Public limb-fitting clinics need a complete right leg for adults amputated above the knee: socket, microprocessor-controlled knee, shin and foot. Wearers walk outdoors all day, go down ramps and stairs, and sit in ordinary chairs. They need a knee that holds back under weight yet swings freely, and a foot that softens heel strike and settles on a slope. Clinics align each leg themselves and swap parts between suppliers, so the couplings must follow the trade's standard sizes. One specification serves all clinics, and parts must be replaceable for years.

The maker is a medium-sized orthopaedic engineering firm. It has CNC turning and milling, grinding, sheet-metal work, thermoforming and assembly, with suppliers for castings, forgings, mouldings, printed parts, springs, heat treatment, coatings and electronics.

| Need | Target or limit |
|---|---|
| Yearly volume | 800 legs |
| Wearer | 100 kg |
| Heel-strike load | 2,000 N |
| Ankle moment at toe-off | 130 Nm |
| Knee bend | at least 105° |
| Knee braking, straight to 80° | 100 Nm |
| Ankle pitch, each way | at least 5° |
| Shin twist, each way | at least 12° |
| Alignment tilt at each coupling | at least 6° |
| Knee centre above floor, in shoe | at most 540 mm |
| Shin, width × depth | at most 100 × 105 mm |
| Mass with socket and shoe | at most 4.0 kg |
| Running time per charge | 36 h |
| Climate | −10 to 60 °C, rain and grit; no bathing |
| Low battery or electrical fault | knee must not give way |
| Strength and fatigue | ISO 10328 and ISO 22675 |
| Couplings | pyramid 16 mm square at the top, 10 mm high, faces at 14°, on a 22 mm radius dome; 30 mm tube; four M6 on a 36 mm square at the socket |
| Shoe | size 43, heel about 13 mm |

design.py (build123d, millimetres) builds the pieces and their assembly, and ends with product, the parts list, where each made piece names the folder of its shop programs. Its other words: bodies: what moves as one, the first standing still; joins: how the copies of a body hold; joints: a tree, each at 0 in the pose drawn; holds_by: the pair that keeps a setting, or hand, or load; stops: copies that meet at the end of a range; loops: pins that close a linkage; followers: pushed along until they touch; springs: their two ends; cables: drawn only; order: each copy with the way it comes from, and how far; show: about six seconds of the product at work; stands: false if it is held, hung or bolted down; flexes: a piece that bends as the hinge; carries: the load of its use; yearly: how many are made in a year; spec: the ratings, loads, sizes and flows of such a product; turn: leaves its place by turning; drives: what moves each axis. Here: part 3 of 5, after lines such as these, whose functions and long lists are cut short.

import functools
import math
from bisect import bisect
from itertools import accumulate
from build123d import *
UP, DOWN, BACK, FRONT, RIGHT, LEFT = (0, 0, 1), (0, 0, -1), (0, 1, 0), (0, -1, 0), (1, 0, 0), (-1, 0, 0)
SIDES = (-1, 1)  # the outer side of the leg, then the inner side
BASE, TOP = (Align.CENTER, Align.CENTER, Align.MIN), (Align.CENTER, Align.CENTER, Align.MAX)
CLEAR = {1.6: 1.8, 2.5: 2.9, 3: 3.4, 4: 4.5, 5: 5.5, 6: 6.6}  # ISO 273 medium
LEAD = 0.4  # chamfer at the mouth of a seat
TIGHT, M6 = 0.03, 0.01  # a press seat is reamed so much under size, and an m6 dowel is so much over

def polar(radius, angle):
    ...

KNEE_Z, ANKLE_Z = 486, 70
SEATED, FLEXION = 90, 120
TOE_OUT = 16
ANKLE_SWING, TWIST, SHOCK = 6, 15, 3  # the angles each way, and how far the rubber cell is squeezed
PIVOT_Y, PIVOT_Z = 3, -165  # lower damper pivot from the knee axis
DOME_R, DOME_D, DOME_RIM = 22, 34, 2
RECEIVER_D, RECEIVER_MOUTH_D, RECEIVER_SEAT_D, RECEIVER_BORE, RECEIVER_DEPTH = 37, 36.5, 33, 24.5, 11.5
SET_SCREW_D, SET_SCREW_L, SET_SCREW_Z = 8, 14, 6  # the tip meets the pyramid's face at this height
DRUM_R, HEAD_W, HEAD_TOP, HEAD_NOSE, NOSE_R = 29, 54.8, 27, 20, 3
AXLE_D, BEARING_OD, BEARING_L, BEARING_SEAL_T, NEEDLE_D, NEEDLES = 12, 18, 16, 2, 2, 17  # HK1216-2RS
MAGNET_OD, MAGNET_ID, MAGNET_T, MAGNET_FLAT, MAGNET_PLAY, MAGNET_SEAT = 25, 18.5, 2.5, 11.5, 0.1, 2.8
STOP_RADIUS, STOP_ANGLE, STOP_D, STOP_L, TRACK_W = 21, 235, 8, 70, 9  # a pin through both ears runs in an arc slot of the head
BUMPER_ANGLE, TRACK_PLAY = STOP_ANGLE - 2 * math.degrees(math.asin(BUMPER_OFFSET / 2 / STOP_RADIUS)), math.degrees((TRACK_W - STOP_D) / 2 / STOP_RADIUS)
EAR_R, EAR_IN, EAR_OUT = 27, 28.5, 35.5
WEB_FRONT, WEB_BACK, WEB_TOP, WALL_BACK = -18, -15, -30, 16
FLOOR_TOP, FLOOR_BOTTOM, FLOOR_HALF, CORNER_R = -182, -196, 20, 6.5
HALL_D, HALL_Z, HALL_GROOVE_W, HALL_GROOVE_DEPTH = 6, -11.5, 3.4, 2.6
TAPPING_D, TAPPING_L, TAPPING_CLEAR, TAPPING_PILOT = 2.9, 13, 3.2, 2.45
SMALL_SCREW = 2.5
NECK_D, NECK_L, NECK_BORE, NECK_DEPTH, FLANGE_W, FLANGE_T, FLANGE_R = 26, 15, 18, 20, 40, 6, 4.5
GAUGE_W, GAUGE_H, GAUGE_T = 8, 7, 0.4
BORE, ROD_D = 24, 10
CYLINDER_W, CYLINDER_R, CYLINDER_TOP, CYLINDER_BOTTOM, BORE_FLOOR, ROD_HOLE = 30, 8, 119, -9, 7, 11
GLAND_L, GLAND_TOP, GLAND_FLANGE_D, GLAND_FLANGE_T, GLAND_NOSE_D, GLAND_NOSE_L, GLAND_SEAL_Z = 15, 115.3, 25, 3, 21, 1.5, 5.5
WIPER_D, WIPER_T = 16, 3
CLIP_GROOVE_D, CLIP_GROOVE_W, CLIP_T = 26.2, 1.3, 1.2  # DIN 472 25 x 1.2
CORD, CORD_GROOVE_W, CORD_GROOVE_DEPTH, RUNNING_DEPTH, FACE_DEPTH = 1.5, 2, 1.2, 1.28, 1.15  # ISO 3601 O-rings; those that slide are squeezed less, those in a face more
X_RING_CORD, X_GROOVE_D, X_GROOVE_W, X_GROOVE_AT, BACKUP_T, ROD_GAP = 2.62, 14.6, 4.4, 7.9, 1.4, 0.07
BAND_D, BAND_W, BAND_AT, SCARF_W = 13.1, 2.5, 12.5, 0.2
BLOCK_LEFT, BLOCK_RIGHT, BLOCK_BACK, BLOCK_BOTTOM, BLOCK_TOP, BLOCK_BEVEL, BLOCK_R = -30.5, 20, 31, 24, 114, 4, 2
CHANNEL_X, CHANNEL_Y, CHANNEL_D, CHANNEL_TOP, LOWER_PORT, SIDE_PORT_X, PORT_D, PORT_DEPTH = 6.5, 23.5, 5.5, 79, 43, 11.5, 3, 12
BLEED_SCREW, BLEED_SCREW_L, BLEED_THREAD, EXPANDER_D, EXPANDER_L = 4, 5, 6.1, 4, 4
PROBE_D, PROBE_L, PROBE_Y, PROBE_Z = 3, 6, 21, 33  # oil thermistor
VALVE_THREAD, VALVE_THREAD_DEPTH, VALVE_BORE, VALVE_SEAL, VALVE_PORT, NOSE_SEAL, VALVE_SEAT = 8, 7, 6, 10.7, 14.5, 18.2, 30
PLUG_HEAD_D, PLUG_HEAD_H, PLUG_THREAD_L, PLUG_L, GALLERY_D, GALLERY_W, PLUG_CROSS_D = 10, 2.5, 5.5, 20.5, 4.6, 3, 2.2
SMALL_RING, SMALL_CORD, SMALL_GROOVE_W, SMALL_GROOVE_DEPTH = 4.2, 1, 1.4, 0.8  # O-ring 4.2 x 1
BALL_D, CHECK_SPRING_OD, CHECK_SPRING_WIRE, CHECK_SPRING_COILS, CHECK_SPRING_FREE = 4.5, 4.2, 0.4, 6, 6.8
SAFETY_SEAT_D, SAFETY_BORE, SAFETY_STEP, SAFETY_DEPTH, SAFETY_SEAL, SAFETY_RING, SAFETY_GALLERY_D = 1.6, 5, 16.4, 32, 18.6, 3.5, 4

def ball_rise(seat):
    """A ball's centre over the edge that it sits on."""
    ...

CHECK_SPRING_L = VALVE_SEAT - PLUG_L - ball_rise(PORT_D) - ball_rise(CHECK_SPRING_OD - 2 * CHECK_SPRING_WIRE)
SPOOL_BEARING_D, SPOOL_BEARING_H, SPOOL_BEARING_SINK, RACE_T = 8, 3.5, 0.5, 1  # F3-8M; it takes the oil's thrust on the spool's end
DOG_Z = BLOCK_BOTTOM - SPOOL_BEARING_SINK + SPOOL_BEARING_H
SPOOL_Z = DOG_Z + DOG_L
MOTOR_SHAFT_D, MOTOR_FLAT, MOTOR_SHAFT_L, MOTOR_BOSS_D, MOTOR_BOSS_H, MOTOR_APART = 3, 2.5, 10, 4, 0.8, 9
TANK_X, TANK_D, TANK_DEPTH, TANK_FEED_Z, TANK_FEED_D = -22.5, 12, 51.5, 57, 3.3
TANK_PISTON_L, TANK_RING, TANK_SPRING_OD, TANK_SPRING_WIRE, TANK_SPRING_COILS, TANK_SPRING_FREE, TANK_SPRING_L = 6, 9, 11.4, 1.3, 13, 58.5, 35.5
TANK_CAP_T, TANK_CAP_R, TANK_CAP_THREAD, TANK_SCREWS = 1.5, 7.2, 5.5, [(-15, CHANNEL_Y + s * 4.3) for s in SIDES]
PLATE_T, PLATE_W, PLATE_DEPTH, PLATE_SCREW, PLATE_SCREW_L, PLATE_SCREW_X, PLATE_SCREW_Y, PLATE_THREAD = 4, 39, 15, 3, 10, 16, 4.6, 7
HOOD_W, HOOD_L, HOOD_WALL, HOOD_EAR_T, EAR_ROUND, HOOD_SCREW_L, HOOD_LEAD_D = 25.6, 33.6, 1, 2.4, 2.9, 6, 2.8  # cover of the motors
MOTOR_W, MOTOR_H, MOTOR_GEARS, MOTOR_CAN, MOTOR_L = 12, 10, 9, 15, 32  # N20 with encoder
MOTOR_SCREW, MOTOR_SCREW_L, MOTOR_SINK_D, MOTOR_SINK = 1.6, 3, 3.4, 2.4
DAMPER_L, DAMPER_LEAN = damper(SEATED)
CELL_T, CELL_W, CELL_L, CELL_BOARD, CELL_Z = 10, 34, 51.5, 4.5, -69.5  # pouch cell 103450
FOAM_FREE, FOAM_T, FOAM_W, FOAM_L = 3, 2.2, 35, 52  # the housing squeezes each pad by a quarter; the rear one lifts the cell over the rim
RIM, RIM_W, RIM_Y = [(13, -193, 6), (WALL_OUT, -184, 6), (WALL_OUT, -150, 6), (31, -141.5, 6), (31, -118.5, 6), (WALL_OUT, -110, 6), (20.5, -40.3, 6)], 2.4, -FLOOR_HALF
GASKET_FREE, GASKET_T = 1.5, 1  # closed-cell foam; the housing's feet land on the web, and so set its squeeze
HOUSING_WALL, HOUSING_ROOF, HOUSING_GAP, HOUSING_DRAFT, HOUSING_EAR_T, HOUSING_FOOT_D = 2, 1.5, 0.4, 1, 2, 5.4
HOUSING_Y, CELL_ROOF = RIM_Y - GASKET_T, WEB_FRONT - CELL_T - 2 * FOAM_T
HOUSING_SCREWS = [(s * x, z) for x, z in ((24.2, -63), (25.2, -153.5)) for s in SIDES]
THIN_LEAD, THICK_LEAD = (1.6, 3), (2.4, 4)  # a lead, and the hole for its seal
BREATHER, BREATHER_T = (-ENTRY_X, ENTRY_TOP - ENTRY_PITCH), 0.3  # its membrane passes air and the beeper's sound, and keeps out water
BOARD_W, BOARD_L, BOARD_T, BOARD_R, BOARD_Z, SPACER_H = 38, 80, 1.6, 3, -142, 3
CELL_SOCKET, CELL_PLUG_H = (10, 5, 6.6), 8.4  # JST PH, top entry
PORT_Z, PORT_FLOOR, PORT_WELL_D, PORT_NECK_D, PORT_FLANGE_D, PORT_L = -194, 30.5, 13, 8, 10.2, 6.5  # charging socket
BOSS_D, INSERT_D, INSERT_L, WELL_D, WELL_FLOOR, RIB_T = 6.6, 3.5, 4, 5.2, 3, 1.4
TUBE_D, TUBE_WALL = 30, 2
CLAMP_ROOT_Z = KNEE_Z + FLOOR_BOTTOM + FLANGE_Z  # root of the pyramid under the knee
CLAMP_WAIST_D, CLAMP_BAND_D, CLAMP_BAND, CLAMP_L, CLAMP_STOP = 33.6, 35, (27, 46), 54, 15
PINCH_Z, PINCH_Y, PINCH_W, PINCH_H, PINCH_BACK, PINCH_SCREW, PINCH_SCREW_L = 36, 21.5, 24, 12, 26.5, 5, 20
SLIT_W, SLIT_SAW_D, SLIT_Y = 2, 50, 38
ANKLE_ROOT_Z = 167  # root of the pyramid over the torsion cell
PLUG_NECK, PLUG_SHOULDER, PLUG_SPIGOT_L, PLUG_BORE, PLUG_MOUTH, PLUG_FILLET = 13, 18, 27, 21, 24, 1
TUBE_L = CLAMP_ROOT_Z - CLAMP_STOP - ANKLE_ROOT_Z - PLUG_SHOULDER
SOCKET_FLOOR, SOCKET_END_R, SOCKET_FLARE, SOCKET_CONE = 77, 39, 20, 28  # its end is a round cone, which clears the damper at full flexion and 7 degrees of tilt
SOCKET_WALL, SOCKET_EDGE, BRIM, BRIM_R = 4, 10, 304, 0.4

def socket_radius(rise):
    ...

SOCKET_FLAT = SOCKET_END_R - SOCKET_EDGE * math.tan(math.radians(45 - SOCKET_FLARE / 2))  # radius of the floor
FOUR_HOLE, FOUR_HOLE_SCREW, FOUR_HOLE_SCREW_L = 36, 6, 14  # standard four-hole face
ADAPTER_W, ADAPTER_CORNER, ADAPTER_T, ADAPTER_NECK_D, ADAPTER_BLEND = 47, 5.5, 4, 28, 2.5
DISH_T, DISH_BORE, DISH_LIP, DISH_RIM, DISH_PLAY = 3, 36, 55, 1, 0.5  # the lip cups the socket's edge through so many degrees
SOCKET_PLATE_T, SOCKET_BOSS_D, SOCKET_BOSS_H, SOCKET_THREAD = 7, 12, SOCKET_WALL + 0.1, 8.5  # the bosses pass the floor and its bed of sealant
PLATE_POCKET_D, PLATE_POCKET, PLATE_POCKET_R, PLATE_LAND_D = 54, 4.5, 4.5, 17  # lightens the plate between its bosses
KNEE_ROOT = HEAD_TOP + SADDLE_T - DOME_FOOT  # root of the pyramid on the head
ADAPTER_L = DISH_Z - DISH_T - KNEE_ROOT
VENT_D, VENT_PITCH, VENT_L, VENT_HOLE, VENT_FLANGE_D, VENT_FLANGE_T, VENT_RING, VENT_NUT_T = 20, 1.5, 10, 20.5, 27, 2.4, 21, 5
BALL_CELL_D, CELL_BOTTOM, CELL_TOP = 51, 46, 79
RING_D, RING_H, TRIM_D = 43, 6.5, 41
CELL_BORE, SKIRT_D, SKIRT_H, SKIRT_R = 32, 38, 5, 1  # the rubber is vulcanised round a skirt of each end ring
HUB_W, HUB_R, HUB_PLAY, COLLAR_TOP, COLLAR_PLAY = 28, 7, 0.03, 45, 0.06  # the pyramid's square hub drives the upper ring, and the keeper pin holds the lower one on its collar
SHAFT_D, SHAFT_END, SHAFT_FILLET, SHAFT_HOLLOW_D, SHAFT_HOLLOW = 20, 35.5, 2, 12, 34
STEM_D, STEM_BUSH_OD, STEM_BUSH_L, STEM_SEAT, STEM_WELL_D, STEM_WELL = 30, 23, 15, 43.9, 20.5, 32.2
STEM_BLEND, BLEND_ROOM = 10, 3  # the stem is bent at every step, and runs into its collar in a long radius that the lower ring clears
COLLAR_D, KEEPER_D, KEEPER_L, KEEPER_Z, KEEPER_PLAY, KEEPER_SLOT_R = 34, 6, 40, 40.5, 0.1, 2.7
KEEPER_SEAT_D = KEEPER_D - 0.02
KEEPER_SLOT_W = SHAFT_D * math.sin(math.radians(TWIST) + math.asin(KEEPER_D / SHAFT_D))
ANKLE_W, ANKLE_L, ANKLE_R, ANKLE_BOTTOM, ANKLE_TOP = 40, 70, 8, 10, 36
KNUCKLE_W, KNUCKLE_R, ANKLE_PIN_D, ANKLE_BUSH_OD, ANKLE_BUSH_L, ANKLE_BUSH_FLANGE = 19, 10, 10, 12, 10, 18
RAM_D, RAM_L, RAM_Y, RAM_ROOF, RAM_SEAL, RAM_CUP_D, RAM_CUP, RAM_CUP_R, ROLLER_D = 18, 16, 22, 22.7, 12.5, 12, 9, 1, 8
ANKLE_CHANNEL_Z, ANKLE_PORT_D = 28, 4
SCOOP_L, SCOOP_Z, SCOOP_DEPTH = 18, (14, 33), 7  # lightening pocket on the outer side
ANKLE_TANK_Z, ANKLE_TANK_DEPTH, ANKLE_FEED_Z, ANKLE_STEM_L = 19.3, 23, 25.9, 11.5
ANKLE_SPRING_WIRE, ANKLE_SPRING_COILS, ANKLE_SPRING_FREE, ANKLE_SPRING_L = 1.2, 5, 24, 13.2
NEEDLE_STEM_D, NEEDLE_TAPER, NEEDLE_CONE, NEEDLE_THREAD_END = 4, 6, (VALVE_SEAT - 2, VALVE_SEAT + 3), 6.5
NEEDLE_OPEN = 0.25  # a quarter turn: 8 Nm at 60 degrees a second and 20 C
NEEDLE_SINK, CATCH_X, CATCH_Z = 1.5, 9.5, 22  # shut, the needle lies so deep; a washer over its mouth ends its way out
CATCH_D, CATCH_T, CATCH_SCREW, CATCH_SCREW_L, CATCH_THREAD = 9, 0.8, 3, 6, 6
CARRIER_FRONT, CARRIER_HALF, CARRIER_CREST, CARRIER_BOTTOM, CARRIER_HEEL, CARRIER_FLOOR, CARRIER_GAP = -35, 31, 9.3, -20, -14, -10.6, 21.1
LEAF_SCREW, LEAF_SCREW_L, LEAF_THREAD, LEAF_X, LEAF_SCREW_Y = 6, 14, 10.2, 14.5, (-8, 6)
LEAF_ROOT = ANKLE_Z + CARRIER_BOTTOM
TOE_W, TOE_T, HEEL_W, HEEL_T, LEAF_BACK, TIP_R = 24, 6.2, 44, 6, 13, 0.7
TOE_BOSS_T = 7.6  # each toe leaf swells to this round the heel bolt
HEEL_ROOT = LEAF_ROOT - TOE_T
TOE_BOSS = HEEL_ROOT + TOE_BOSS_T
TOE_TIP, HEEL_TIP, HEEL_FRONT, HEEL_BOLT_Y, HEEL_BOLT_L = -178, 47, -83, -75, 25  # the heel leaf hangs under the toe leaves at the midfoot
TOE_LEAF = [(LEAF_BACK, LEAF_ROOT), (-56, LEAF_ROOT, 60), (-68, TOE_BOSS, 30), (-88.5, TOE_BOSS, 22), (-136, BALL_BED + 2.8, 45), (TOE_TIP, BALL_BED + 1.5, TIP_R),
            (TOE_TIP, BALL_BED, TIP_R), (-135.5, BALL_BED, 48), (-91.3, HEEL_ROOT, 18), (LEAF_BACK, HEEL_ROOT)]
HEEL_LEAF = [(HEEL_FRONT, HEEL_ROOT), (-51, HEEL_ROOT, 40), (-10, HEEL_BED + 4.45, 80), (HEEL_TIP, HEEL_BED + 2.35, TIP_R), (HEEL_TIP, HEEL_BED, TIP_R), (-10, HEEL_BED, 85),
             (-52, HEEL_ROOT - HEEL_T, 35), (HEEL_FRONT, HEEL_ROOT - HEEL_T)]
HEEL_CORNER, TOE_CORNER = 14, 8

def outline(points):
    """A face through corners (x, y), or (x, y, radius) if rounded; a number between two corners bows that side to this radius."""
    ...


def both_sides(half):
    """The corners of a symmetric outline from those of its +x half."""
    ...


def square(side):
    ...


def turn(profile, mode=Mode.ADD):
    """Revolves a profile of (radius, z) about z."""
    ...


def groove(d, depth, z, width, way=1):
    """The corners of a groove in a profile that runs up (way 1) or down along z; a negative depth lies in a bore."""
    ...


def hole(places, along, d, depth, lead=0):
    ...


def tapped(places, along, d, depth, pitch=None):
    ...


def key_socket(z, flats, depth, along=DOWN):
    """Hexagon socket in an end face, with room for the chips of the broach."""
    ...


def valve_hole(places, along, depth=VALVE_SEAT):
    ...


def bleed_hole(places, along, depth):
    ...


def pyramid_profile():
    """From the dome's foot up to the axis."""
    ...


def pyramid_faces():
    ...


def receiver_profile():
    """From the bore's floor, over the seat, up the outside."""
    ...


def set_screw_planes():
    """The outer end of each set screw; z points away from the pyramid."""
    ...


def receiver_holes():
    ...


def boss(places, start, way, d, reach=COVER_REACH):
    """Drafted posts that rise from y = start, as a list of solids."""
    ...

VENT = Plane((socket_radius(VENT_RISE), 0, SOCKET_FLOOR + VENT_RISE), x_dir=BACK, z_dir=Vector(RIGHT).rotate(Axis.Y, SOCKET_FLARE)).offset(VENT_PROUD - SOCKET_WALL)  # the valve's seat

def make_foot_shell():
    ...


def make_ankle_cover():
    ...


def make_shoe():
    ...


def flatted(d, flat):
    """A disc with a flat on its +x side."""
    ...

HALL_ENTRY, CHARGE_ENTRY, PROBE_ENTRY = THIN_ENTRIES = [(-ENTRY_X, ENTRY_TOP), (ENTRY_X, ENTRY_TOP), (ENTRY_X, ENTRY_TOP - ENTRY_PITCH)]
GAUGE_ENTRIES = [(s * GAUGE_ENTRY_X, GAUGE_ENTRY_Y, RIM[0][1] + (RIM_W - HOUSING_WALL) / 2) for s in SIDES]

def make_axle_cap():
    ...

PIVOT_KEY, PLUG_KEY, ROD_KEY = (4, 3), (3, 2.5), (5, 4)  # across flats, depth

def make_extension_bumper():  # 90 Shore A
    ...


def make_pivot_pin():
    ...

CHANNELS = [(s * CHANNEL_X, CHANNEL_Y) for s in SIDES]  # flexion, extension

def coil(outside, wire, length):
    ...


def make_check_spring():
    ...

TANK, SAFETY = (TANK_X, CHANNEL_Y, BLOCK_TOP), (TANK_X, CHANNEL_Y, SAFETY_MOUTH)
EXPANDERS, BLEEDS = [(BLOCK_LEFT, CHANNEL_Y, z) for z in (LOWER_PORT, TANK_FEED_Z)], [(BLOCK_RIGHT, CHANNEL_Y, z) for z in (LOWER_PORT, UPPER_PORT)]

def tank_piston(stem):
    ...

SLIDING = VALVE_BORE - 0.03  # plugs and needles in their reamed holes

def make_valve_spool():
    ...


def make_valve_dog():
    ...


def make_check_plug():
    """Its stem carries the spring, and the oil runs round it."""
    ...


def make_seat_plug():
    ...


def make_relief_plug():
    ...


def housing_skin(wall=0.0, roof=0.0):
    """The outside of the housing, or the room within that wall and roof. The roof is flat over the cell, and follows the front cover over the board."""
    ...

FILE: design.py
def housing_blank():
    """As moulded, without the holes for the gauges' leads."""
    with BuildPart() as housing:
        add(housing_skin())
        with BuildSketch(Plane.XZ.offset(-HOUSING_Y)):
            for x, z in HOUSING_SCREWS[1::2]:
                with Locations((0, z)):
                    SlotCenterToCenter(2 * x, 2 * EAR_ROUND)
        extrude(amount=HOUSING_EAR_T, taper=HOUSING_DRAFT)
        add(boss(HOUSING_SCREWS, WEB_FRONT, -1, HOUSING_FOOT_D, WEB_FRONT - HOUSING_Y))
        add(housing_skin(HOUSING_WALL, HOUSING_ROOF), mode=Mode.SUBTRACT)
        hole([(x, WEB_FRONT, z) for x, z in HOUSING_SCREWS], FRONT, CLEAR[SMALL_SCREW], WEB_FRONT - HOUSING_Y + HOUSING_EAR_T)
    return housing.part


def make_electronics_housing():
    with BuildPart() as housing:
        add(housing_blank())
        hole(GAUGE_ENTRIES, UP, THIN_LEAD[1], HOUSING_WALL + 1)
    return housing.part


def make_housing_gasket():
    edge = outline(both_sides(RIM)).outer_wire()
    with BuildPart() as gasket:
        extrude(Face(edge, [edge.offset_2d(-RIM_W)]), GASKET_FREE, dir=UP)
    return gasket.part


def make_battery_pad():
    with BuildPart() as pad:
        with BuildSketch():
            RectangleRounded(FOAM_W, FOAM_L, 2)
        extrude(amount=FOAM_FREE)
    return pad.part


# ======== Pylon and adapters
TUBE_SEAT_D = TUBE_D + 0.04
PINCH_REACH = math.hypot(PINCH_W / 2, PINCH_BACK)
SLIT_END = PINCH_Z - 2


def clamp_profile(collar=0.0):
    """With the ring that the pinch lug is milled from, if collar is given."""
    waist, band = CLAMP_WAIST_D / 2, CLAMP_BAND_D / 2
    ring = [(band, PINCH_Z - PINCH_H / 2), (collar, PINCH_Z - PINCH_H / 2), (collar, PINCH_Z + PINCH_H / 2), (band, PINCH_Z + PINCH_H / 2)] * (collar > band)
    return [*receiver_profile()[1:], (RECEIVER_D / 2, RECEIVER_DEPTH + 1), (waist, RECEIVER_DEPTH + 3), (waist, CLAMP_BAND[0] - 0.7), (band, CLAMP_BAND[0]), *ring, (band, CLAMP_BAND[1]),
            (waist, CLAMP_BAND[1] + 0.7), (waist, CLAMP_L - 0.5), (waist - 0.5, CLAMP_L), (TUBE_SEAT_D / 2 + LEAD, CLAMP_L), (TUBE_SEAT_D / 2, CLAMP_L - LEAD),
            (TUBE_SEAT_D / 2, CLAMP_STOP), (RECEIVER_BORE / 2, CLAMP_STOP)]


def pinch_lug():
    with BuildSketch() as lug:
        Circle(CLAMP_BAND_D / 2)
        add(outline(both_sides([(PINCH_W / 2, 0), (PINCH_W / 2, PINCH_BACK, 0.5)])))
        fillet(lug.vertices().filter_by(lambda v: abs(math.hypot(v.X, v.Y) - CLAMP_BAND_D / 2) < 0.01 and v.Y > 1), CORNER_R)
    return lug.face()


def make_tube_clamp():
    with BuildPart() as clamp:
        turn(clamp_profile())
        with BuildSketch(Plane.XY.offset(PINCH_Z)):
            add(pinch_lug())
            Circle(CLAMP_WAIST_D / 2, mode=Mode.SUBTRACT)
        extrude(amount=PINCH_H / 2, both=True)
        with BuildSketch(Plane.YZ):
            with Locations((SLIT_Y, SLIT_END + CLAMP_L / 2)):
                SlotCenterToCenter(CLAMP_L, SLIT_SAW_D, rotation=90)
        extrude(amount=SLIT_W / 2, both=True, mode=Mode.SUBTRACT)
        hole([(0, PINCH_Y, PINCH_Z)], LEFT, CLEAR[PINCH_SCREW], PINCH_W)
        hole([(0, PINCH_Y, PINCH_Z)], RIGHT, PINCH_SCREW, PINCH_W)
        receiver_holes()
    return clamp.part


TUBE_BORE = TUBE_D - 2 * TUBE_WALL
TUBE_RELIEF = PLUG_FILLET + 0.1  # clears the fillet of the receiver's spigot
PYLON_PROFILE = [(TUBE_BORE / 2 + TUBE_RELIEF, 0), (TUBE_D / 2, 0), (TUBE_D / 2, TUBE_L - LEAD), (TUBE_D / 2 - LEAD, TUBE_L), (TUBE_BORE / 2, TUBE_L), (TUBE_BORE / 2, TUBE_RELIEF)]


def make_pylon():
    with BuildPart() as tube:
        turn(PYLON_PROFILE)
    return tube.part


PLUG_R, PLUG_END = TUBE_BORE / 2 - 0.06, PLUG_SHOULDER + PLUG_SPIGOT_L  # the spigot is glued into the tube
PYLON_RECEIVER = [*receiver_profile()[1:], (RECEIVER_D / 2, SET_SCREW_Z + 3), (TUBE_D / 2, PLUG_NECK + 1, 3), (TUBE_D / 2, PLUG_SHOULDER), (PLUG_R, PLUG_SHOULDER, PLUG_FILLET),
                  (PLUG_R, PLUG_END - 1), (PLUG_R - 0.3, PLUG_END), (PLUG_MOUTH / 2, PLUG_END), (PLUG_BORE / 2, PLUG_SHOULDER + 3), (PLUG_BORE / 2, RECEIVER_DEPTH + 0.5),
                  (RECEIVER_BORE / 2, RECEIVER_DEPTH - 2)]


def make_pylon_receiver():
    with BuildPart() as receiver:
        turn(PYLON_RECEIVER)
        receiver_holes()
    return receiver.part


ADAPTER_UNDER, ADAPTER_REACH = ADAPTER_L - ADAPTER_T, math.sqrt(2) * (ADAPTER_W / 2 - ADAPTER_CORNER) + ADAPTER_CORNER
ADAPTER_FLANGE = outline([(*p, ADAPTER_CORNER) for p in square(ADAPTER_W)])
ADAPTER_PROFILE = [*receiver_profile()[1:], (RECEIVER_D / 2, RECEIVER_DEPTH - 2), (ADAPTER_NECK_D / 2, RECEIVER_DEPTH + 3), (ADAPTER_NECK_D / 2, ADAPTER_UNDER - 2 * ADAPTER_BLEND),
                   (ADAPTER_NECK_D / 2 + 1, ADAPTER_UNDER - 1), (ADAPTER_NECK_D / 2 + ADAPTER_BLEND, ADAPTER_UNDER), (ADAPTER_REACH + 0.4, ADAPTER_UNDER), (ADAPTER_REACH + 0.4, ADAPTER_L),
                   (RECEIVER_BORE / 2, ADAPTER_L)]


def make_socket_adapter():
    with BuildPart() as adapter:
        turn(ADAPTER_PROFILE)
        extrude(ADAPTER_FLANGE, 2 * ADAPTER_L, both=True, mode=Mode.INTERSECT)
        hole([(x, y, ADAPTER_L) for x, y in square(FOUR_HOLE)], DOWN, CLEAR[FOUR_HOLE_SCREW], ADAPTER_T)
        receiver_holes()
    return adapter.part


LIP_R, LIP_H = SOCKET_FLAT + DISH_PLAY + polar(SOCKET_EDGE, DISH_LIP)[1], SOCKET_EDGE - polar(SOCKET_EDGE, DISH_LIP)[0]
DISH_R = LIP_R + DISH_RIM
DISH_PROFILE = [(DISH_BORE / 2, -DISH_T), (SOCKET_FLAT + 2, -DISH_T), (DISH_R, 1), (DISH_R, LIP_H), (LIP_R, LIP_H), -SOCKET_EDGE, (SOCKET_FLAT + DISH_PLAY, 0), (DISH_BORE / 2, 0)]


def make_socket_dish():
    """The dish and the plate inside hold the socket's floor and edge between them, so the wall is only pushed and pulled."""
    with BuildPart() as dish:
        turn(DISH_PROFILE)
        hole([(x, y, 0) for x, y in square(FOUR_HOLE)], DOWN, CLEAR[FOUR_HOLE_SCREW], DISH_T)
    return dish.part


SOCKET_INSIDE = SOCKET_WALL / math.cos(math.radians(SOCKET_FLARE)) + 0.25
SOCKET_PLATE_R = socket_radius(SOCKET_WALL + SOCKET_PLATE_T - 2) - SOCKET_INSIDE
SOCKET_PLATE = [(0, 0), (socket_radius(SOCKET_WALL) - SOCKET_INSIDE, 0, SOCKET_EDGE - SOCKET_WALL), (SOCKET_PLATE_R, SOCKET_PLATE_T - 2), (SOCKET_PLATE_R, SOCKET_PLATE_T, 1.5),
                (0, SOCKET_PLATE_T)]


def plate_pocket():
    with BuildSketch() as pocket:
        Circle(PLATE_POCKET_D / 2)
        with Locations(*square(FOUR_HOLE)):
            Circle(PLATE_LAND_D / 2, mode=Mode.SUBTRACT)
        fillet(pocket.vertices().filter_by(lambda v: abs(math.hypot(v.X, v.Y) - PLATE_POCKET_D / 2) < 0.01 and abs(v.Y) > 1), PLATE_POCKET_R)
    return pocket.face()


def make_socket_plate():
    """Its bosses pass the socket's floor, so the screws clamp metal on metal. Its holes are blind, and it is bedded in sealant, so the suction holds."""
    with BuildPart() as plate:
        turn(SOCKET_PLATE)
        with Locations(*square(FOUR_HOLE)):
            Cylinder(SOCKET_BOSS_D / 2, SOCKET_BOSS_H, align=TOP)
        extrude(plate_pocket(), PLATE_POCKET, dir=UP, mode=Mode.SUBTRACT)
        tapped([(x, y, -SOCKET_BOSS_H) for x, y in square(FOUR_HOLE)], UP, FOUR_HOLE_SCREW, SOCKET_THREAD)
    return plate.part


# ======== Torsion unit and ankle
ROOT = ANKLE_ROOT_Z - ANKLE_Z  # the pyramid's root above the ankle pivot
RING_Z, TRIM_Z = CELL_TOP - ROOT, CELL_TOP + RING_H - ROOT
SHAFT_R = SHAFT_D / 2 - 0.015

ANKLE_PYRAMID = [(0, SHAFT_END - ROOT), (SHAFT_R - 0.5, SHAFT_END - ROOT), (SHAFT_R, SHAFT_END + 1 - ROOT), (SHAFT_R, RING_Z, SHAFT_FILLET), (DOME_D / 2, RING_Z),
                 *pyramid_profile()[1:]]
HUB, HUB_SEAT = (outline([(*p, HUB_R - play) for p in square(HUB_W - 2 * play)]) for play in (HUB_PLAY, 0))


KEEPER_SLOT = Plane.YZ * (Pos(0, KEEPER_Z + SHOCK / 2 - ROOT) * RectangleRounded(KEEPER_SLOT_W, KEEPER_D + SHOCK + 2 * KEEPER_PLAY, KEEPER_SLOT_R)).face()


def make_ankle_pyramid():
    with BuildPart() as pyramid:
        turn(ANKLE_PYRAMID)
        pyramid_faces()
        with BuildSketch(Plane.XY.offset(RING_Z)):
            Circle(DOME_D)
            add(HUB, mode=Mode.SUBTRACT)
        extrude(amount=RING_H, mode=Mode.SUBTRACT)
        extrude(KEEPER_SLOT, SHAFT_D, both=True, mode=Mode.SUBTRACT)
        hole([(0, 0, SHAFT_END - ROOT)], UP, SHAFT_HOLLOW_D, SHAFT_HOLLOW)
    return pyramid.part


TRIM_H, TRIM_BORE = 4.3, DOME_D - 0.09
TRIM_PROFILE = [(TRIM_BORE / 2 + LEAD, 0), (TRIM_D / 2, 0), (TRIM_D / 2, TRIM_H, 1.5), (TRIM_BORE / 2, TRIM_H), (TRIM_BORE / 2, LEAD)]


def make_trim_ring():
    with BuildPart() as ring:
        turn(TRIM_PROFILE)
    return ring.part


# 80 Shore A: about 0.8 Nm a degree, and 450 N a millimetre under the wearer. Each bond is 920 mm2, and is sheared by 0.3 MPa in a step and 0.7 at the stop
def make_torsion_cell():
    end, bore, skirt = math.sqrt(BALL_CELL_D**2 - (CELL_TOP - CELL_BOTTOM) ** 2) / 2, CELL_BORE / 2, SKIRT_D / 2
    with BuildPart() as cell:
        turn([(bore, CELL_BOTTOM + SKIRT_H), (skirt, CELL_BOTTOM + SKIRT_H, SKIRT_R), (skirt, CELL_BOTTOM), (end, CELL_BOTTOM), BALL_CELL_D / 2, (end, CELL_TOP), (skirt, CELL_TOP),
              (skirt, CELL_TOP - SKIRT_H, SKIRT_R), (bore, CELL_TOP - SKIRT_H)])
    return cell.part


RING_BOTTOM, RING_STEP, RING_ROOF, RING_TOP = ANKLE_TOP + 0.2, COLLAR_TOP + BLEND_ROOM, CELL_TOP + 0.5, CELL_TOP + RING_H
RING_BORE, HUB_DEPTH = HUB_W - 3, RING_H + 0.3
LOWER_CELL_RING = [(COLLAR_D / 2 + LEAD, RING_BOTTOM), (SKIRT_D / 2, RING_BOTTOM), (SKIRT_D / 2, CELL_BOTTOM + SKIRT_H, SKIRT_R), (CELL_BORE / 2, CELL_BOTTOM + SKIRT_H),
                   (CELL_BORE / 2, RING_STEP), (COLLAR_D / 2, RING_STEP), (COLLAR_D / 2, RING_BOTTOM + LEAD)]
UPPER_CELL_RING = [(CELL_BORE / 2, CELL_TOP - SKIRT_H), (SKIRT_D / 2, CELL_TOP - SKIRT_H, SKIRT_R), (SKIRT_D / 2, CELL_TOP), (RING_D / 2, CELL_TOP), (RING_D / 2, RING_TOP - 1),
                   (RING_D / 2 - 1, RING_TOP), (RING_BORE / 2, RING_TOP), (RING_BORE / 2, RING_ROOF), (CELL_BORE / 2, RING_ROOF)]


def make_lower_cell_ring():
    with BuildPart() as ring:
        turn(LOWER_CELL_RING)
        hole([(SKIRT_D / 2, 0, KEEPER_Z)], LEFT, KEEPER_SEAT_D, SKIRT_D)
    return ring.part


def make_upper_cell_ring():
    with BuildPart() as ring:
        turn(UPPER_CELL_RING)
        extrude(Plane.XY.offset(RING_TOP) * HUB_SEAT, HUB_DEPTH, dir=DOWN, mode=Mode.SUBTRACT)
        chamfer(ring.faces().sort_by(Axis.Z)[-1].inner_wires()[0].edges(), LEAD)
    return ring.part


STEM_TOP, COLLAR_R = CELL_TOP - SHOCK, COLLAR_D / 2 - COLLAR_PLAY
STEM_FOOT = COLLAR_TOP + math.sqrt(STEM_BLEND**2 - (STEM_D / 2 + STEM_BLEND - COLLAR_R) ** 2)
STEM_PROFILE = [(0, ANKLE_TOP), (COLLAR_R, ANKLE_TOP), (COLLAR_R, COLLAR_TOP), -STEM_BLEND, (STEM_D / 2, STEM_FOOT), (STEM_D / 2, STEM_TOP), (0, STEM_TOP)]
ANKLE_PLAN = Plane.XY.offset(ANKLE_BOTTOM) * outline(both_sides([(ANKLE_W / 2, s * ANKLE_L / 2, ANKLE_R) for s in SIDES]))
SCOOP = outline(both_sides([(SCOOP_L / 2, z, CORNER_R) for z in SCOOP_Z]))
ANKLE_PORTS = [(s * CHANNEL_X, way * (ANKLE_L / 2 - VALVE_PORT)) for s in SIDES for way in SIDES]
ANKLE_BLEEDS = [(s * ANKLE_W / 2, s * (VALVE_PORT - ANKLE_L / 2), ANKLE_CHANNEL_Z) for s in SIDES]
CATCHES = [(s * CATCH_X, s * ANKLE_L / 2, CATCH_Z) for s in SIDES]
ANKLE_TANK, ANKLE_FEED = (ANKLE_W / 2, 0, ANKLE_TANK_Z), (SCOOP_DEPTH - ANKLE_W / 2, 0, ANKLE_FEED_Z)
ANKLE_FEED_L = ANKLE_W - SCOOP_DEPTH - ANKLE_TANK_DEPTH + 1
ANKLE_CAP = Plane(ANKLE_TANK, x_dir=UP, z_dir=RIGHT).location * Pos(-TANK_X, -CHANNEL_Y)  # the same cap as on the damper
ANKLE_CAP_SCREWS = [tuple((ANKLE_CAP * Pos(x, y)).position) for x, y in TANK_SCREWS]


def make_ankle_body():
    """Two channels join the front and the rear cylinder, each through a needle and a check ball.
    The reservoir opens into the outer channel between its needle and its ball, where the pressure is low on both strokes."""
    with BuildPart() as body:
        extrude(ANKLE_PLAN, ANKLE_TOP - ANKLE_BOTTOM)
        with BuildSketch(Plane.YZ):
            Circle(KNUCKLE_R)
            Rectangle(2 * KNUCKLE_R, ANKLE_BOTTOM, align=(Align.CENTER, Align.MIN))
        extrude(amount=KNUCKLE_W / 2, both=True)
        turn(STEM_PROFILE)
        for s, bleed, catch in zip(SIDES, ANKLE_BLEEDS, CATCHES):
            bleed_hole([bleed], (-s, 0, 0), ANKLE_W / 2 - CHANNEL_X)
            tapped([catch], (0, -s, 0), CATCH_SCREW, CATCH_THREAD)
            hole([(s * KNUCKLE_W / 2, 0, 0)], (-s, 0, 0), ANKLE_BUSH_OD, KNUCKLE_W, LEAD)
            valve_hole([(x * CHANNEL_X, s * ANKLE_L / 2, ANKLE_CHANNEL_Z) for x in SIDES], (0, -s, 0))
        hole([(s * CHANNEL_X, -ANKLE_L / 2, ANKLE_CHANNEL_Z) for s in SIDES], BACK, PORT_D, ANKLE_L)
        extrude(Plane.YZ.offset(-ANKLE_W / 2) * SCOOP, SCOOP_DEPTH, dir=RIGHT, mode=Mode.SUBTRACT)
        hole([ANKLE_TANK], LEFT, TANK_D, ANKLE_TANK_DEPTH, LEAD)
        tapped(ANKLE_CAP_SCREWS, LEFT, SMALL_SCREW, TANK_CAP_THREAD)
        hole([ANKLE_FEED], RIGHT, PORT_D, ANKLE_FEED_L)
        hole([ANKLE_FEED], RIGHT, EXPANDER_D, EXPANDER_L)
        hole([(0, s * RAM_Y, ANKLE_BOTTOM) for s in SIDES], UP, RAM_D, RAM_ROOF - ANKLE_BOTTOM, LEAD)
        hole([(x, y, RAM_ROOF) for x, y in ANKLE_PORTS], UP, ANKLE_PORT_D, ANKLE_CHANNEL_Z - RAM_ROOF)
        hole([(0, 0, STEM_TOP)], DOWN, STEM_BUSH_OD, STEM_TOP - STEM_SEAT, LEAD)
        hole([(0, 0, STEM_TOP)], DOWN, STEM_WELL_D, STEM_TOP - STEM_WELL)
        hole([(-ANKLE_W / 2, 0, KEEPER_Z)], RIGHT, KEEPER_SEAT_D, ANKLE_W)
    return body.part


def make_ankle_reservoir_piston():
    return tank_piston(ANKLE_STEM_L)


def make_ankle_reservoir_spring():
    return coil(TANK_SPRING_OD, ANKLE_SPRING_WIRE, ANKLE_SPRING_L)


RAM_R = RAM_D / 2 - 0.02


def ram_profile(stock=0.0):
    """With stock for grinding the skirt and the foot."""
    r = RAM_R + stock
    return [(0, -stock), (RAM_R - 0.5 - stock, -stock), (r, 0.5 + stock), *groove(2 * r, CORD_GROOVE_DEPTH + stock, RAM_SEAL, CORD_GROOVE_W), (r, RAM_L - 0.8 - 2.7 * stock),
            (RAM_R - 0.3, RAM_L), (RAM_CUP_D / 2, RAM_L), (RAM_CUP_D / 2, RAM_L - RAM_CUP, RAM_CUP_R), (0, RAM_L - RAM_CUP)]


def make_ankle_piston():
    with BuildPart() as piston:
        turn(ram_profile())
    return piston.part


NEEDLE_SEAL, NEEDLE_NECK = VALVE_SEAL + 0.5, VALVE_SEAL + 2.3
NEEDLE_PROFILE = [(0, -NEEDLE_CONE[1]), *[(PORT_D / 2 + (VALVE_SEAT - depth) * math.tan(math.radians(NEEDLE_TAPER)), -depth) for depth in NEEDLE_CONE[::-1]],
                  (NEEDLE_STEM_D / 2, 1 - NEEDLE_CONE[0]), (NEEDLE_STEM_D / 2, -NEEDLE_NECK), (SLIDING / 2, -NEEDLE_NECK),
                  *groove(SLIDING, SMALL_GROOVE_DEPTH, -NEEDLE_SEAL, SMALL_GROOVE_W), (SLIDING / 2, -NEEDLE_THREAD_END), (VALVE_THREAD / 2, 1 - NEEDLE_THREAD_END),
                  (VALVE_THREAD / 2, -NEEDLE_SINK - 0.7), (VALVE_THREAD / 2 - 0.7, -NEEDLE_SINK), (0, -NEEDLE_SINK)]


def make_needle_adjuster():
    with BuildPart() as needle:
        turn(NEEDLE_PROFILE)
        key_socket(-NEEDLE_SINK, *PLUG_KEY)
    return needle.part


def stop_pad(y):
    """Height of a cheek where the ankle body lands on it."""
    return (ANKLE_BOTTOM - abs(y) * math.sin(math.radians(ANKLE_SWING))) / math.cos(math.radians(ANKLE_SWING))


CREST_Y = (stop_pad(0) - CARRIER_CREST) / math.tan(math.radians(ANKLE_SWING))
# the toe leaves roll off a long radius at the front
CARRIER_SIDE = [(CARRIER_FRONT, CARRIER_BOTTOM + 1, 1), (CARRIER_FRONT + 5, CARRIER_BOTTOM, 20), (LEAF_BACK + 2, CARRIER_BOTTOM, 10), (CARRIER_HALF, CARRIER_HEEL, 4), (CARRIER_HALF, stop_pad(CARRIER_HALF), 2),
                (CREST_Y, CARRIER_CREST), (-CREST_Y, CARRIER_CREST), (-CARRIER_HALF, stop_pad(CARRIER_HALF), 2)]
LEAF_SCREWS = [(s * LEAF_X, y) for s in SIDES for y in LEAF_SCREW_Y]


def make_spring_carrier():
    with BuildPart() as carrier:
        extrude(Plane.YZ * outline(CARRIER_SIDE), ANKLE_W / 2, both=True)
        with Locations((0, 0, CARRIER_FLOOR)):
            Box(CARRIER_GAP, 2 * ANKLE_L, ANKLE_L, align=BASE, mode=Mode.SUBTRACT)
        hole([(ANKLE_W / 2, 0, 0)], LEFT, ANKLE_PIN_D - TIGHT, ANKLE_W, LEAD)
        hole([(ANKLE_W / 2, s * RAM_Y, 0) for s in SIDES], LEFT, ROLLER_D - TIGHT, ANKLE_W, LEAD)
        tapped([(x, y, CARRIER_BOTTOM) for x, y in LEAF_SCREWS], UP, LEAF_SCREW, LEAF_THREAD)
    return carrier.part


TOE_PLAN = outline(both_sides([(TOE_W / 2, TOE_TIP, TOE_CORNER), (TOE_W / 2, LEAF_BACK)]))
HEEL_PLAN = outline(both_sides([(HEEL_W / 2, HEEL_FRONT), (HEEL_W / 2, HEEL_TIP, HEEL_CORNER)]))
HEEL_BOLTS = [(s * LEAF_X, HEEL_BOLT_Y) for s in SIDES]


def make_toe_spring():  # a woven sock lies between the leaves and the shell, and is not drawn
    with BuildPart() as leaf:
        extrude(Plane.YZ * outline(TOE_LEAF), TOE_W / 2, both=True)
        extrude(TOE_PLAN, ANKLE_Z, mode=Mode.INTERSECT)
        hole([(0, y, HEEL_ROOT) for y in (*LEAF_SCREW_Y, HEEL_BOLT_Y)], UP, CLEAR[LEAF_SCREW], TOE_BOSS_T)
    return leaf.part


def make_heel_spring():
    with BuildPart() as leaf:
        extrude(Plane.YZ * outline(HEEL_LEAF), HEEL_W / 2, both=True)
        extrude(HEEL_PLAN, LEAF_ROOT, mode=Mode.INTERSECT)
        hole([(x, y, HEEL_ROOT) for x, y in HEEL_BOLTS], DOWN, CLEAR[LEAF_SCREW], HEEL_T)
    return leaf.part


# ======== Bought parts
# Bushes and bearing cups are drawn at the size they have once pressed in, O-rings unsqueezed, and threads as plain cylinders
CAP_HEADS = {1.6: (3, 1.5), 2.5: (4.5, 2), 3: (5.5, 2.5), 4: (7, 3), 5: (8.5, 4), 6: (10, 5)}  # ISO 4762: head, key


def shank(d, length, top=0):
    return [(0, -length), (0.4 * d, -length), (d / 2, 0.1 * d - length), (d / 2, top)]


def screw(profile, flats, depth):
    with BuildPart() as made:
        turn(profile)
        extrude(Plane.XY.offset(profile[-1][1]) * outline([polar(flats / math.sqrt(3), 60 * k) for k in range(6)]), -depth, mode=Mode.SUBTRACT)
    return made.part


def cap_screw(d, length):
    head, key = CAP_HEADS[d]
    return screw([*shank(d, length), (head / 2, 0), (head / 2, 0.9 * d), (0.45 * head, d), (0, d)], key, 0.55 * d)


def button_screw(d, length, head, height, key):
    return screw([*shank(d, length), (head / 2, 0), (head / 2, 0.15 * height), 0.6 * head, (0.7 * key, height), (0, height)], key, 0.6 * height)


def flat_screw(d, length, key):
    return screw([*shank(d, length, -0.62 * d), (1.12 * d, 0), (0, 0)], key, 0.4 * d)


def set_screw(d, length, key):
    return screw([(0, -length), (0.4 * d, -length), (d / 2, 0.1 * d - length), (d / 2, 0), (0, 0)], key, 0.39 * length)


def sleeve(bore, outside, length):
    return coil(outside, (outside - bore) / 2, length)


def flanged_bush(bore, outside, length, flange):
    with BuildPart() as bush:
        turn([(bore / 2, 1 - length), (outside / 2 - 0.2, 1 - length), (outside / 2, 1.6 - length), (outside / 2, 0), (flange / 2, 0), (flange / 2, 1), (bore / 2, 1, 0.9)])
    return bush.part


def dowel(d, length):
    with BuildPart() as pin:
        turn([(0, 0), (0.45 * d, 0), ((d + M6) / 2, 0.2 * d), ((d + M6) / 2, length, 0.08 * d), (0, length)])
    return pin.part


def o_ring(bore, cord):
    with BuildPart() as ring:
        Torus((bore + cord) / 2, cord / 2)
    return ring.part


def make_rod_seal():
    middle, half = (ROD_D + X_GROOVE_D) / 4, X_RING_CORD / 2
    with BuildPart() as ring:
        with BuildSketch(Plane.XZ):
            with Locations((middle, 0)):
                Rectangle(1.5 * half, 1.5 * half)
                with Locations(*square(1.2 * half)):
                    Circle(0.4 * half)
        revolve(axis=Axis.Z)
    return ring.part


def lead_seal(lead_d, hole_d):
    """A head, and two ribs that are squeezed in the hole."""
    r, bore = hole_d / 2, lead_d / 2
    ribs = [corner for z in (-2.3, -0.9) for corner in ((r, z - 0.5), (r + 0.2, z), (r, z + 0.5))]
    with BuildPart() as plug:
        turn([(bore, -3), (r, -3), *ribs, (r, 0), (r + 0.6, 0), (r + 0.6, 1, 0.4), (bore, 1)])
    return plug.part


def make_breather():
    with BuildPart() as plug:
        add(lead_seal(*THICK_LEAD))
        Cylinder(THICK_LEAD[1] / 2, BREATHER_T, align=BASE)
    return plug.part


def split_ring(bore, outside, length):
    """Its scarf cut lets it be wound into a closed groove."""
    with BuildPart() as ring:
        add(sleeve(bore, outside, length))
        with Locations(Location(((bore + outside) / 4, 0, length / 2), (45, 0, 0))):
            Box(outside - bore, SCARF_W, 2 * length, mode=Mode.SUBTRACT)
    return ring.part


def make_check_ball():
    with BuildPart() as ball:
        Sphere(BALL_D / 2)
    return ball.part


def make_expander():
    with BuildPart() as plug:
        Cylinder(EXPANDER_D / 2, EXPANDER_L, align=BASE)
        Cylinder(EXPANDER_D / 3, 0.4, align=BASE, mode=Mode.SUBTRACT)
    return plug.part


def make_wiper():
    with BuildPart() as wiper:
        turn([(ROD_D / 2 + 0.6, 0), (WIPER_D / 2, 0), (WIPER_D / 2, WIPER_T), (WIPER_D / 2 - 1.2, WIPER_T), (WIPER_D / 2 - 1.5, WIPER_T / 2), (ROD_D / 2 + 0.5, WIPER_T),
              (ROD_D / 2, WIPER_T), (ROD_D / 2 + 0.6, WIPER_T / 3)])
    return wiper.part


def make_bearing_cup():
    """With a lip seal in each end."""
    with BuildPart() as cup:
        Cylinder(BEARING_OD / 2, BEARING_L)
        fillet(cup.edges().filter_by(GeomType.CIRCLE), 0.8)
        Cylinder(BEARING_OD / 2 - 1, BEARING_L - 2 - 2 * BEARING_SEAL_T, mode=Mode.SUBTRACT)
        Cylinder(AXLE_D / 2 + 0.02, BEARING_L, mode=Mode.SUBTRACT)
    return cup.part


def make_bearing_needles():
    middle, length = (AXLE_D + NEEDLE_D) / 2, BEARING_L - 2 * BEARING_SEAL_T
    with BuildPart() as needles:
        Cylinder(middle + 0.25 * NEEDLE_D, length - 2.2)
        Cylinder(middle - 0.2 * NEEDLE_D, length, mode=Mode.SUBTRACT)
        with PolarLocations(middle, NEEDLES):
            Cylinder(NEEDLE_D / 2 - 0.01, length - 3.4)
    return needles.part


def make_spool_bearing():
    """The fixed washer, with the balls in their cage."""
    middle, ball = (MOTOR_SHAFT_D + SPOOL_BEARING_D) / 4, SPOOL_BEARING_H - 2 * RACE_T + 0.1
    with BuildPart() as bearing:
        Cylinder(SPOOL_BEARING_D / 2, RACE_T, align=BASE)
        with Locations((0, 0, SPOOL_BEARING_H - RACE_T - ball / 2)):
            Cylinder(SPOOL_BEARING_D / 2 - 0.2, ball / 3)
            with PolarLocations(middle, 6):
                Sphere(ball / 2)
        Cylinder(MOTOR_SHAFT_D / 2 + 0.1, SPOOL_BEARING_H, align=BASE, mode=Mode.SUBTRACT)
    return bearing.part


def make_ring_magnet():
    with BuildPart() as magnet:
        extrude(flatted(MAGNET_OD, MAGNET_FLAT), MAGNET_T, dir=UP)
        hole([(0, 0, 0)], UP, MAGNET_ID, MAGNET_T)
    return magnet.part


def make_oil_thermistor():
    with BuildPart() as probe:
        Cylinder(PROBE_D / 2, PROBE_L, align=TOP)
    return probe.part


def make_circlip():
    with BuildPart() as clip:
        with BuildSketch():
            Circle(CLIP_GROOVE_D / 2)
            with Locations((0, -0.5)):
                Circle(CLIP_GROOVE_D / 2 - 2.2, mode=Mode.SUBTRACT)
            lugs = [polar(CLIP_GROOVE_D / 2 - 2.4, 270 + s * 26) for s in SIDES]
            with Locations(*lugs):
                Circle(2.1)
                Circle(1, mode=Mode.SUBTRACT)
            Rectangle(5.2, CLIP_GROOVE_D, align=(Align.CENTER, Align.MAX), mode=Mode.SUBTRACT)
        extrude(amount=CLIP_T)
    return clip.part


def make_valve_motor():
    end = -MOTOR_GEARS - MOTOR_CAN
    with BuildPart() as motor:
        Box(MOTOR_W, MOTOR_H, 1.5, align=TOP)
        with Locations((0, 0, 1 - MOTOR_GEARS), (0, 0, end - 2)):  # rear plate of the gears, encoder board
            Box(MOTOR_W, MOTOR_H, 1, align=TOP)
        with Locations(*[(s * (MOTOR_W / 2 - 1.1), s * (1.1 - MOTOR_H / 2), -0.5) for s in SIDES]):
            Cylinder(1, MOTOR_GEARS - 1, align=TOP)
        with Locations((-1.8, -1.8, 0.8 - MOTOR_GEARS)):
            Cylinder(2.9, 3.2, align=BASE)
        Cylinder(MOTOR_BOSS_D / 2, MOTOR_BOSS_H, align=BASE)
        Cylinder(MOTOR_SHAFT_D / 2 + 0.03, 4, mode=Mode.SUBTRACT)
        hole([(s * MOTOR_APART / 2, 0, 0) for s in SIDES], DOWN, MOTOR_SCREW, 2)
        with BuildSketch(Plane.XY.offset(-MOTOR_GEARS)):
            Circle(MOTOR_W / 2)
            Rectangle(MOTOR_W + 1, MOTOR_H, mode=Mode.INTERSECT)
        extrude(amount=-MOTOR_CAN)
        with Locations((-4, 0, end), (4, 0, end)):  # terminals
            Box(0.4, 1.8, 3, align=TOP)
        with Locations((0, 0, end)):
            Cylinder(0.5, MOTOR_L + end, align=TOP)
        with Locations((0, 0, -MOTOR_L)):  # encoder magnet
            Cylinder(3.8, 3, align=BASE)
    return motor.part


def make_valve_motor_shaft():
    with BuildPart() as shaft:
        with Locations((0, 0, -4.5)):
            Cylinder(MOTOR_SHAFT_D / 2, MOTOR_SHAFT_L + 4.5, align=BASE)
        with Locations((0, MOTOR_FLAT - MOTOR_SHAFT_D / 2, MOTOR_BOSS_H + 0.2)):
            Box(MOTOR_SHAFT_D, MOTOR_SHAFT_D, MOTOR_SHAFT_L, align=(Align.CENTER, Align.MIN, Align.MIN), mode=Mode.SUBTRACT)
    return shaft.part


def make_battery():
    with BuildPart() as cell:
        with Locations((0, CELL_BOARD / 2, 0)):
            Box(CELL_W, CELL_L - CELL_BOARD, CELL_T, align=BASE)
        fillet(cell.edges().filter_by(Axis.Y), 0.3 * CELL_T)
        with Locations((0, (CELL_BOARD - CELL_L) / 2, CELL_T / 2)):  # protection board
            Box(CELL_W - 1.5, CELL_BOARD, 3.6)
    return cell.part


def make_cell_socket():
    """With its plug in it."""
    with BuildPart() as socket:
        Box(*CELL_SOCKET, align=BASE)
        Box(CELL_SOCKET[0] - 2.2, CELL_SOCKET[1] - 1.6, CELL_PLUG_H, align=BASE)
    return socket.part


def make_hall_sensor():
    with BuildPart() as sensor:
        Cylinder(HALL_D / 2 - 0.05, EAR_OUT - EAR_IN - HALL_GROOVE_DEPTH + 2, align=BASE)
    return sensor.part


def make_strain_gauge():
    with BuildPart() as gauge:
        Cylinder(NECK_D / 2 + GAUGE_T, GAUGE_H)
        Cylinder(NECK_D / 2, GAUGE_H, mode=Mode.SUBTRACT)
        Box(GAUGE_W, NECK_D, GAUGE_H, align=(Align.CENTER, Align.MIN, Align.CENTER), mode=Mode.INTERSECT)
    return gauge.part


def make_charging_socket():
    with BuildPart() as socket:
        turn([(0, -PORT_L), (PORT_NECK_D / 2, -PORT_L), (PORT_NECK_D / 2, 0), (PORT_FLANGE_D / 2, 0), (PORT_FLANGE_D / 2, 1), (PORT_FLANGE_D / 2 - 0.5, 1.5),
              (3, 1.5), (3, 0.5), (1, 0.5), (1, 1.2), (0, 1.2)])
    return socket.part


def nut(d, flats, height):
    with BuildPart() as made:
        with BuildSketch():
            RegularPolygon(flats / 2, 6, major_radius=False)
            Circle(d / 2, mode=Mode.SUBTRACT)
        extrude(amount=height)
    return made.part


def make_lock_nut():
    with BuildPart() as made:
        add(nut(LEAF_SCREW, 10, 5.2))
        turn([(LEAF_SCREW / 2, 5.2), (4.7, 5.2), (4.7, 7, 0.7), (LEAF_SCREW / 2, 7)])
    return made.part


def make_air_valve():
    ring, rim = VENT_RING / 2, VENT_FLANGE_D / 2
    with BuildPart() as valve:
        turn([(2, -VENT_FLANGE_T), (rim, -VENT_FLANGE_T, 1), (rim, 0), (ring + CORD_GROOVE_W, 0), (ring + CORD_GROOVE_W, -FACE_DEPTH), (ring, -FACE_DEPTH), (ring, 0), (VENT_D / 2, 0),
              (VENT_D / 2, VENT_L), (7, VENT_L), (7, VENT_L - 1.5), (6, VENT_L - 1.5), (6, VENT_L + 2, 1), (0, VENT_L + 2), (0, 4), (2, 4)])
    return valve.part


def make_insert():
    with BuildPart() as insert:
        Cylinder(INSERT_D / 2, INSERT_L, align=TOP)
        Cylinder(SMALL_SCREW / 2, INSERT_L, align=TOP, mode=Mode.SUBTRACT)
    return insert.part


KNEE = Pos(0, 0, KNEE_Z)
THIGH = KNEE * Rot(-SEATED, 0, 0)
DAMPER = KNEE * Pos(0, PIVOT_Y, PIVOT_Z) * Rot(-DAMPER_LEAN, 0, 0)
FOOT_AT = Rot(0, 0, -TOE_OUT)
ANKLE = FOOT_AT * Pos(0, 0, ANKLE_Z)
UPPER_JOINT = THIGH * Pos(0, 0, KNEE_ROOT)
MIDDLE_JOINT = Pos(0, 0, CLAMP_ROOT_Z) * Rot(0, 180, 0)
LOWER_JOINT = FOOT_AT * Pos(0, 0, ANKLE_ROOT_Z)
VENT_AT = THIGH * VENT.location
BOARD_Y = WEB_FRONT - SPACER_H


def put(frame, at, z_dir=UP, x_dir=None):
    return frame * Plane(at, x_dir=x_dir, z_dir=z_dir).location


def point(frame, *at):
    return list((frame * Pos(*at)).position)


def way(frame, along):
    return list(Vector(point(frame, *along)) - frame.position)


# the mouths of the valve holes, z outward: flexion, extension; then toes up, toes down
CHECKS = [*[put(DAMPER, (x, y, BLOCK_TOP), UP, BACK) for x, y in CHANNELS], *[put(ANKLE, (s * CHANNEL_X, -s * ANKLE_L / 2, ANKLE_CHANNEL_Z), (0, -s, 0), UP) for s in SIDES]]
ADJUSTERS = [put(ANKLE, (s * CHANNEL_X, s * (ANKLE_L / 2 + NEEDLE_OPEN), ANKLE_CHANNEL_Z), (0, s, 0)) for s in SIDES]
RELIEF_AT = put(DAMPER, SAFETY, DOWN, RIGHT)
SEATED_BALL, SEATED_SPRING = ball_rise(PORT_D) - VALVE_SEAT, -PLUG_L - CHECK_SPRING_L
BALLS = [SEATED_BALL, -PLUG_L - ball_rise(PORT_D), SEATED_BALL, SEATED_BALL, -PLUG_L - ball_rise(SAFETY_SEAT_D)]  # the extension ball and the relief ball seat on their plugs
BALL_SPRINGS = [SEATED_SPRING, -VALVE_SEAT, SEATED_SPRING, SEATED_SPRING]
SPOOLS, DOGS = ([put(DAMPER, (x, y, z)) for x, y in CHANNELS] for z in (SPOOL_Z, DOG_Z))
MOTOR_Z = BLOCK_BOTTOM - PLATE_T
MOTORS = [put(DAMPER, (x, y, MOTOR_Z), UP, BACK) for x, y in CHANNELS]
TANK_AT = put(DAMPER, TANK, DOWN)
ANKLE_TANK_AT = put(ANKLE, ANKLE_TANK, LEFT)
TANK_CAPS = [put(DAMPER, (0, 0, BLOCK_TOP)), ANKLE * ANKLE_CAP]
GLANDS = [put(DAMPER, (0, 0, BORE_FLOOR)), put(DAMPER, (0, 0, GLAND_TOP), DOWN)]  # their dry faces, z toward the oil
BLEED_SCREWS = [*[put(DAMPER, at, RIGHT) for at in BLEEDS], *[put(ANKLE, at, (s, 0, 0)) for s, at in zip(SIDES, ANKLE_BLEEDS)]]
CATCHES_AT = [put(ANKLE, at, (0, s, 0)) for s, at in zip(SIDES, CATCHES)]
RAMS = [put(ANKLE, (0, s * RAM_Y, ROLLER_D / 2)) for s in SIDES]
SET_SCREWS = [joint * plane.location for joint in (LOWER_JOINT, MIDDLE_JOINT, UPPER_JOINT) for plane in set_screw_planes()]
BEARING_X = HEAD_W / 2 - MAGNET_SEAT - LEAD - BEARING_L / 2
LEAD_SEALS = [*[put(KNEE, (x, WEB_BACK, z), BACK) for x, z in THIN_ENTRIES], *[put(KNEE, at, DOWN) for at in GAUGE_ENTRIES]]
BUMPER_WAY = (0, *polar(1, (BUMPER_ANGLE + STOP_ANGLE) / 2 + 90))  # toward the stop pin

if __name__ == "__main__":
    cap, bumper, pivot_pin, cup, needles, wiper = make_axle_cap(), make_extension_bumper(), make_pivot_pin(), make_bearing_cup(), make_bearing_needles(), make_wiper()
    plug, ball, ball_spring, spool, motor, motor_shaft = make_check_plug(), make_check_ball(), make_check_spring(), make_valve_spool(), make_valve_motor(), make_valve_motor_shaft()
    ram, adjuster, toe, pad, gauge = make_ankle_piston(), make_needle_adjuster(), make_toe_spring(), make_battery_pad(), make_strain_gauge()
    small_seal, bore_seal, rod_seal, ram_seal = o_ring(SMALL_RING, SMALL_CORD), o_ring(BORE - 3, CORD), make_rod_seal(), o_ring(RAM_D - 3, CORD)
    align_screw, tapping, board_screw = set_screw(SET_SCREW_D, SET_SCREW_L, 4), button_screw(TAPPING_D, TAPPING_L, 5.5, 2.4, 2), button_screw(SMALL_SCREW, 8, 4.7, 1.4, 1.5)
    dog, thrust, expander, lock_nut = make_valve_dog(), make_spool_bearing(), make_expander(), make_lock_nut()

    m6_screw, short_screw = button_screw(LEAF_SCREW, LEAF_SCREW_L, 10.5, 3.3, 4), button_screw(SMALL_SCREW, HOOD_SCREW_L, 4.7, 1.4, 1.5)
    assembly = Compound(children=[
        FOOT_AT * make_shoe(),  # Shoe-1
        FOOT_AT * make_foot_shell(),  # Foot shell-1
        FOOT_AT * make_ankle_cover(),  # Ankle cover-1
        FOOT_AT * make_heel_spring(),  # Heel spring-1
        *[put(FOOT_AT, (s * LEAF_X, 0, 0)) * toe for s in SIDES],  # Toe spring
        *[put(FOOT_AT, (x, y, HEEL_ROOT), DOWN) * m6_screw for x, y in LEAF_SCREWS],  # Leaf screw
        *[put(FOOT_AT, (x, y, TOE_BOSS)) * cap_screw(LEAF_SCREW, HEEL_BOLT_L) for x, y in HEEL_BOLTS],  # Heel bolt
        *[put(FOOT_AT, (x, y, HEEL_ROOT - HEEL_T), DOWN) * lock_nut for x, y in HEEL_BOLTS],  # Heel nut
        ANKLE * make_spring_carrier(),  # Spring carrier-1
        *[put(ANKLE, (-ANKLE_W / 2, s * RAM_Y, 0), RIGHT) * dowel(ROLLER_D, ANKLE_W) for s in SIDES],  # Piston rest pin
        put(ANKLE, (-ANKLE_W / 2, 0, 0), RIGHT) * dowel(ANKLE_PIN_D, ANKLE_W),  # Ankle pin-1
        ANKLE * make_ankle_body(),  # Ankle body-1
        *[put(ANKLE, (s * KNUCKLE_W / 2, 0, 0), (s, 0, 0)) * flanged_bush(ANKLE_PIN_D + 0.06, ANKLE_BUSH_OD, ANKLE_BUSH_L, ANKLE_BUSH_FLANGE) for s in SIDES],  # Ankle bush
        *[at * ram for at in RAMS],  # Ankle piston
        *[put(at, (0, 0, RAM_SEAL)) * ram_seal for at in RAMS],  # Ankle piston seal
        *[at * adjuster for at in ADJUSTERS],  # Needle adjuster
        *[put(at, (0, 0, -NEEDLE_SEAL)) * small_seal for at in ADJUSTERS],  # Needle seal
        *[at * sleeve(CATCH_SCREW + 0.2, CATCH_D, CATCH_T) for at in CATCHES_AT],  # Needle catch
        *[put(at, (0, 0, CATCH_T)) * button_screw(CATCH_SCREW, CATCH_SCREW_L, 5.7, 1.65, 2) for at in CATCHES_AT],  # Catch screw
        *[at * button_screw(BLEED_SCREW, BLEED_SCREW_L, 7.6, 2.2, 2.5) for at in BLEED_SCREWS],  # Bleed screw
        *[at * plug for at in (CHECKS[0], *CHECKS[2:])],  # Check plug
        CHECKS[1] * make_seat_plug(),  # Seat plug-1
        RELIEF_AT * make_relief_plug(),  # Relief plug-1
        *[put(at, (0, 0, -VALVE_SEAL)) * small_seal for at in (*CHECKS, RELIEF_AT)],  # Plug seal
        put(CHECKS[1], (0, 0, -NOSE_SEAL)) * small_seal,  # Nose seal-1
        put(RELIEF_AT, (0, 0, -SAFETY_SEAL)) * o_ring(SAFETY_RING, SMALL_CORD),  # Relief seal-1
        *[put(at, (0, 0, z)) * ball for at, z in zip((*CHECKS, RELIEF_AT), BALLS)],  # Check ball
        *[put(at, (0, 0, z)) * ball_spring for at, z in zip(CHECKS, BALL_SPRINGS)],  # Check spring
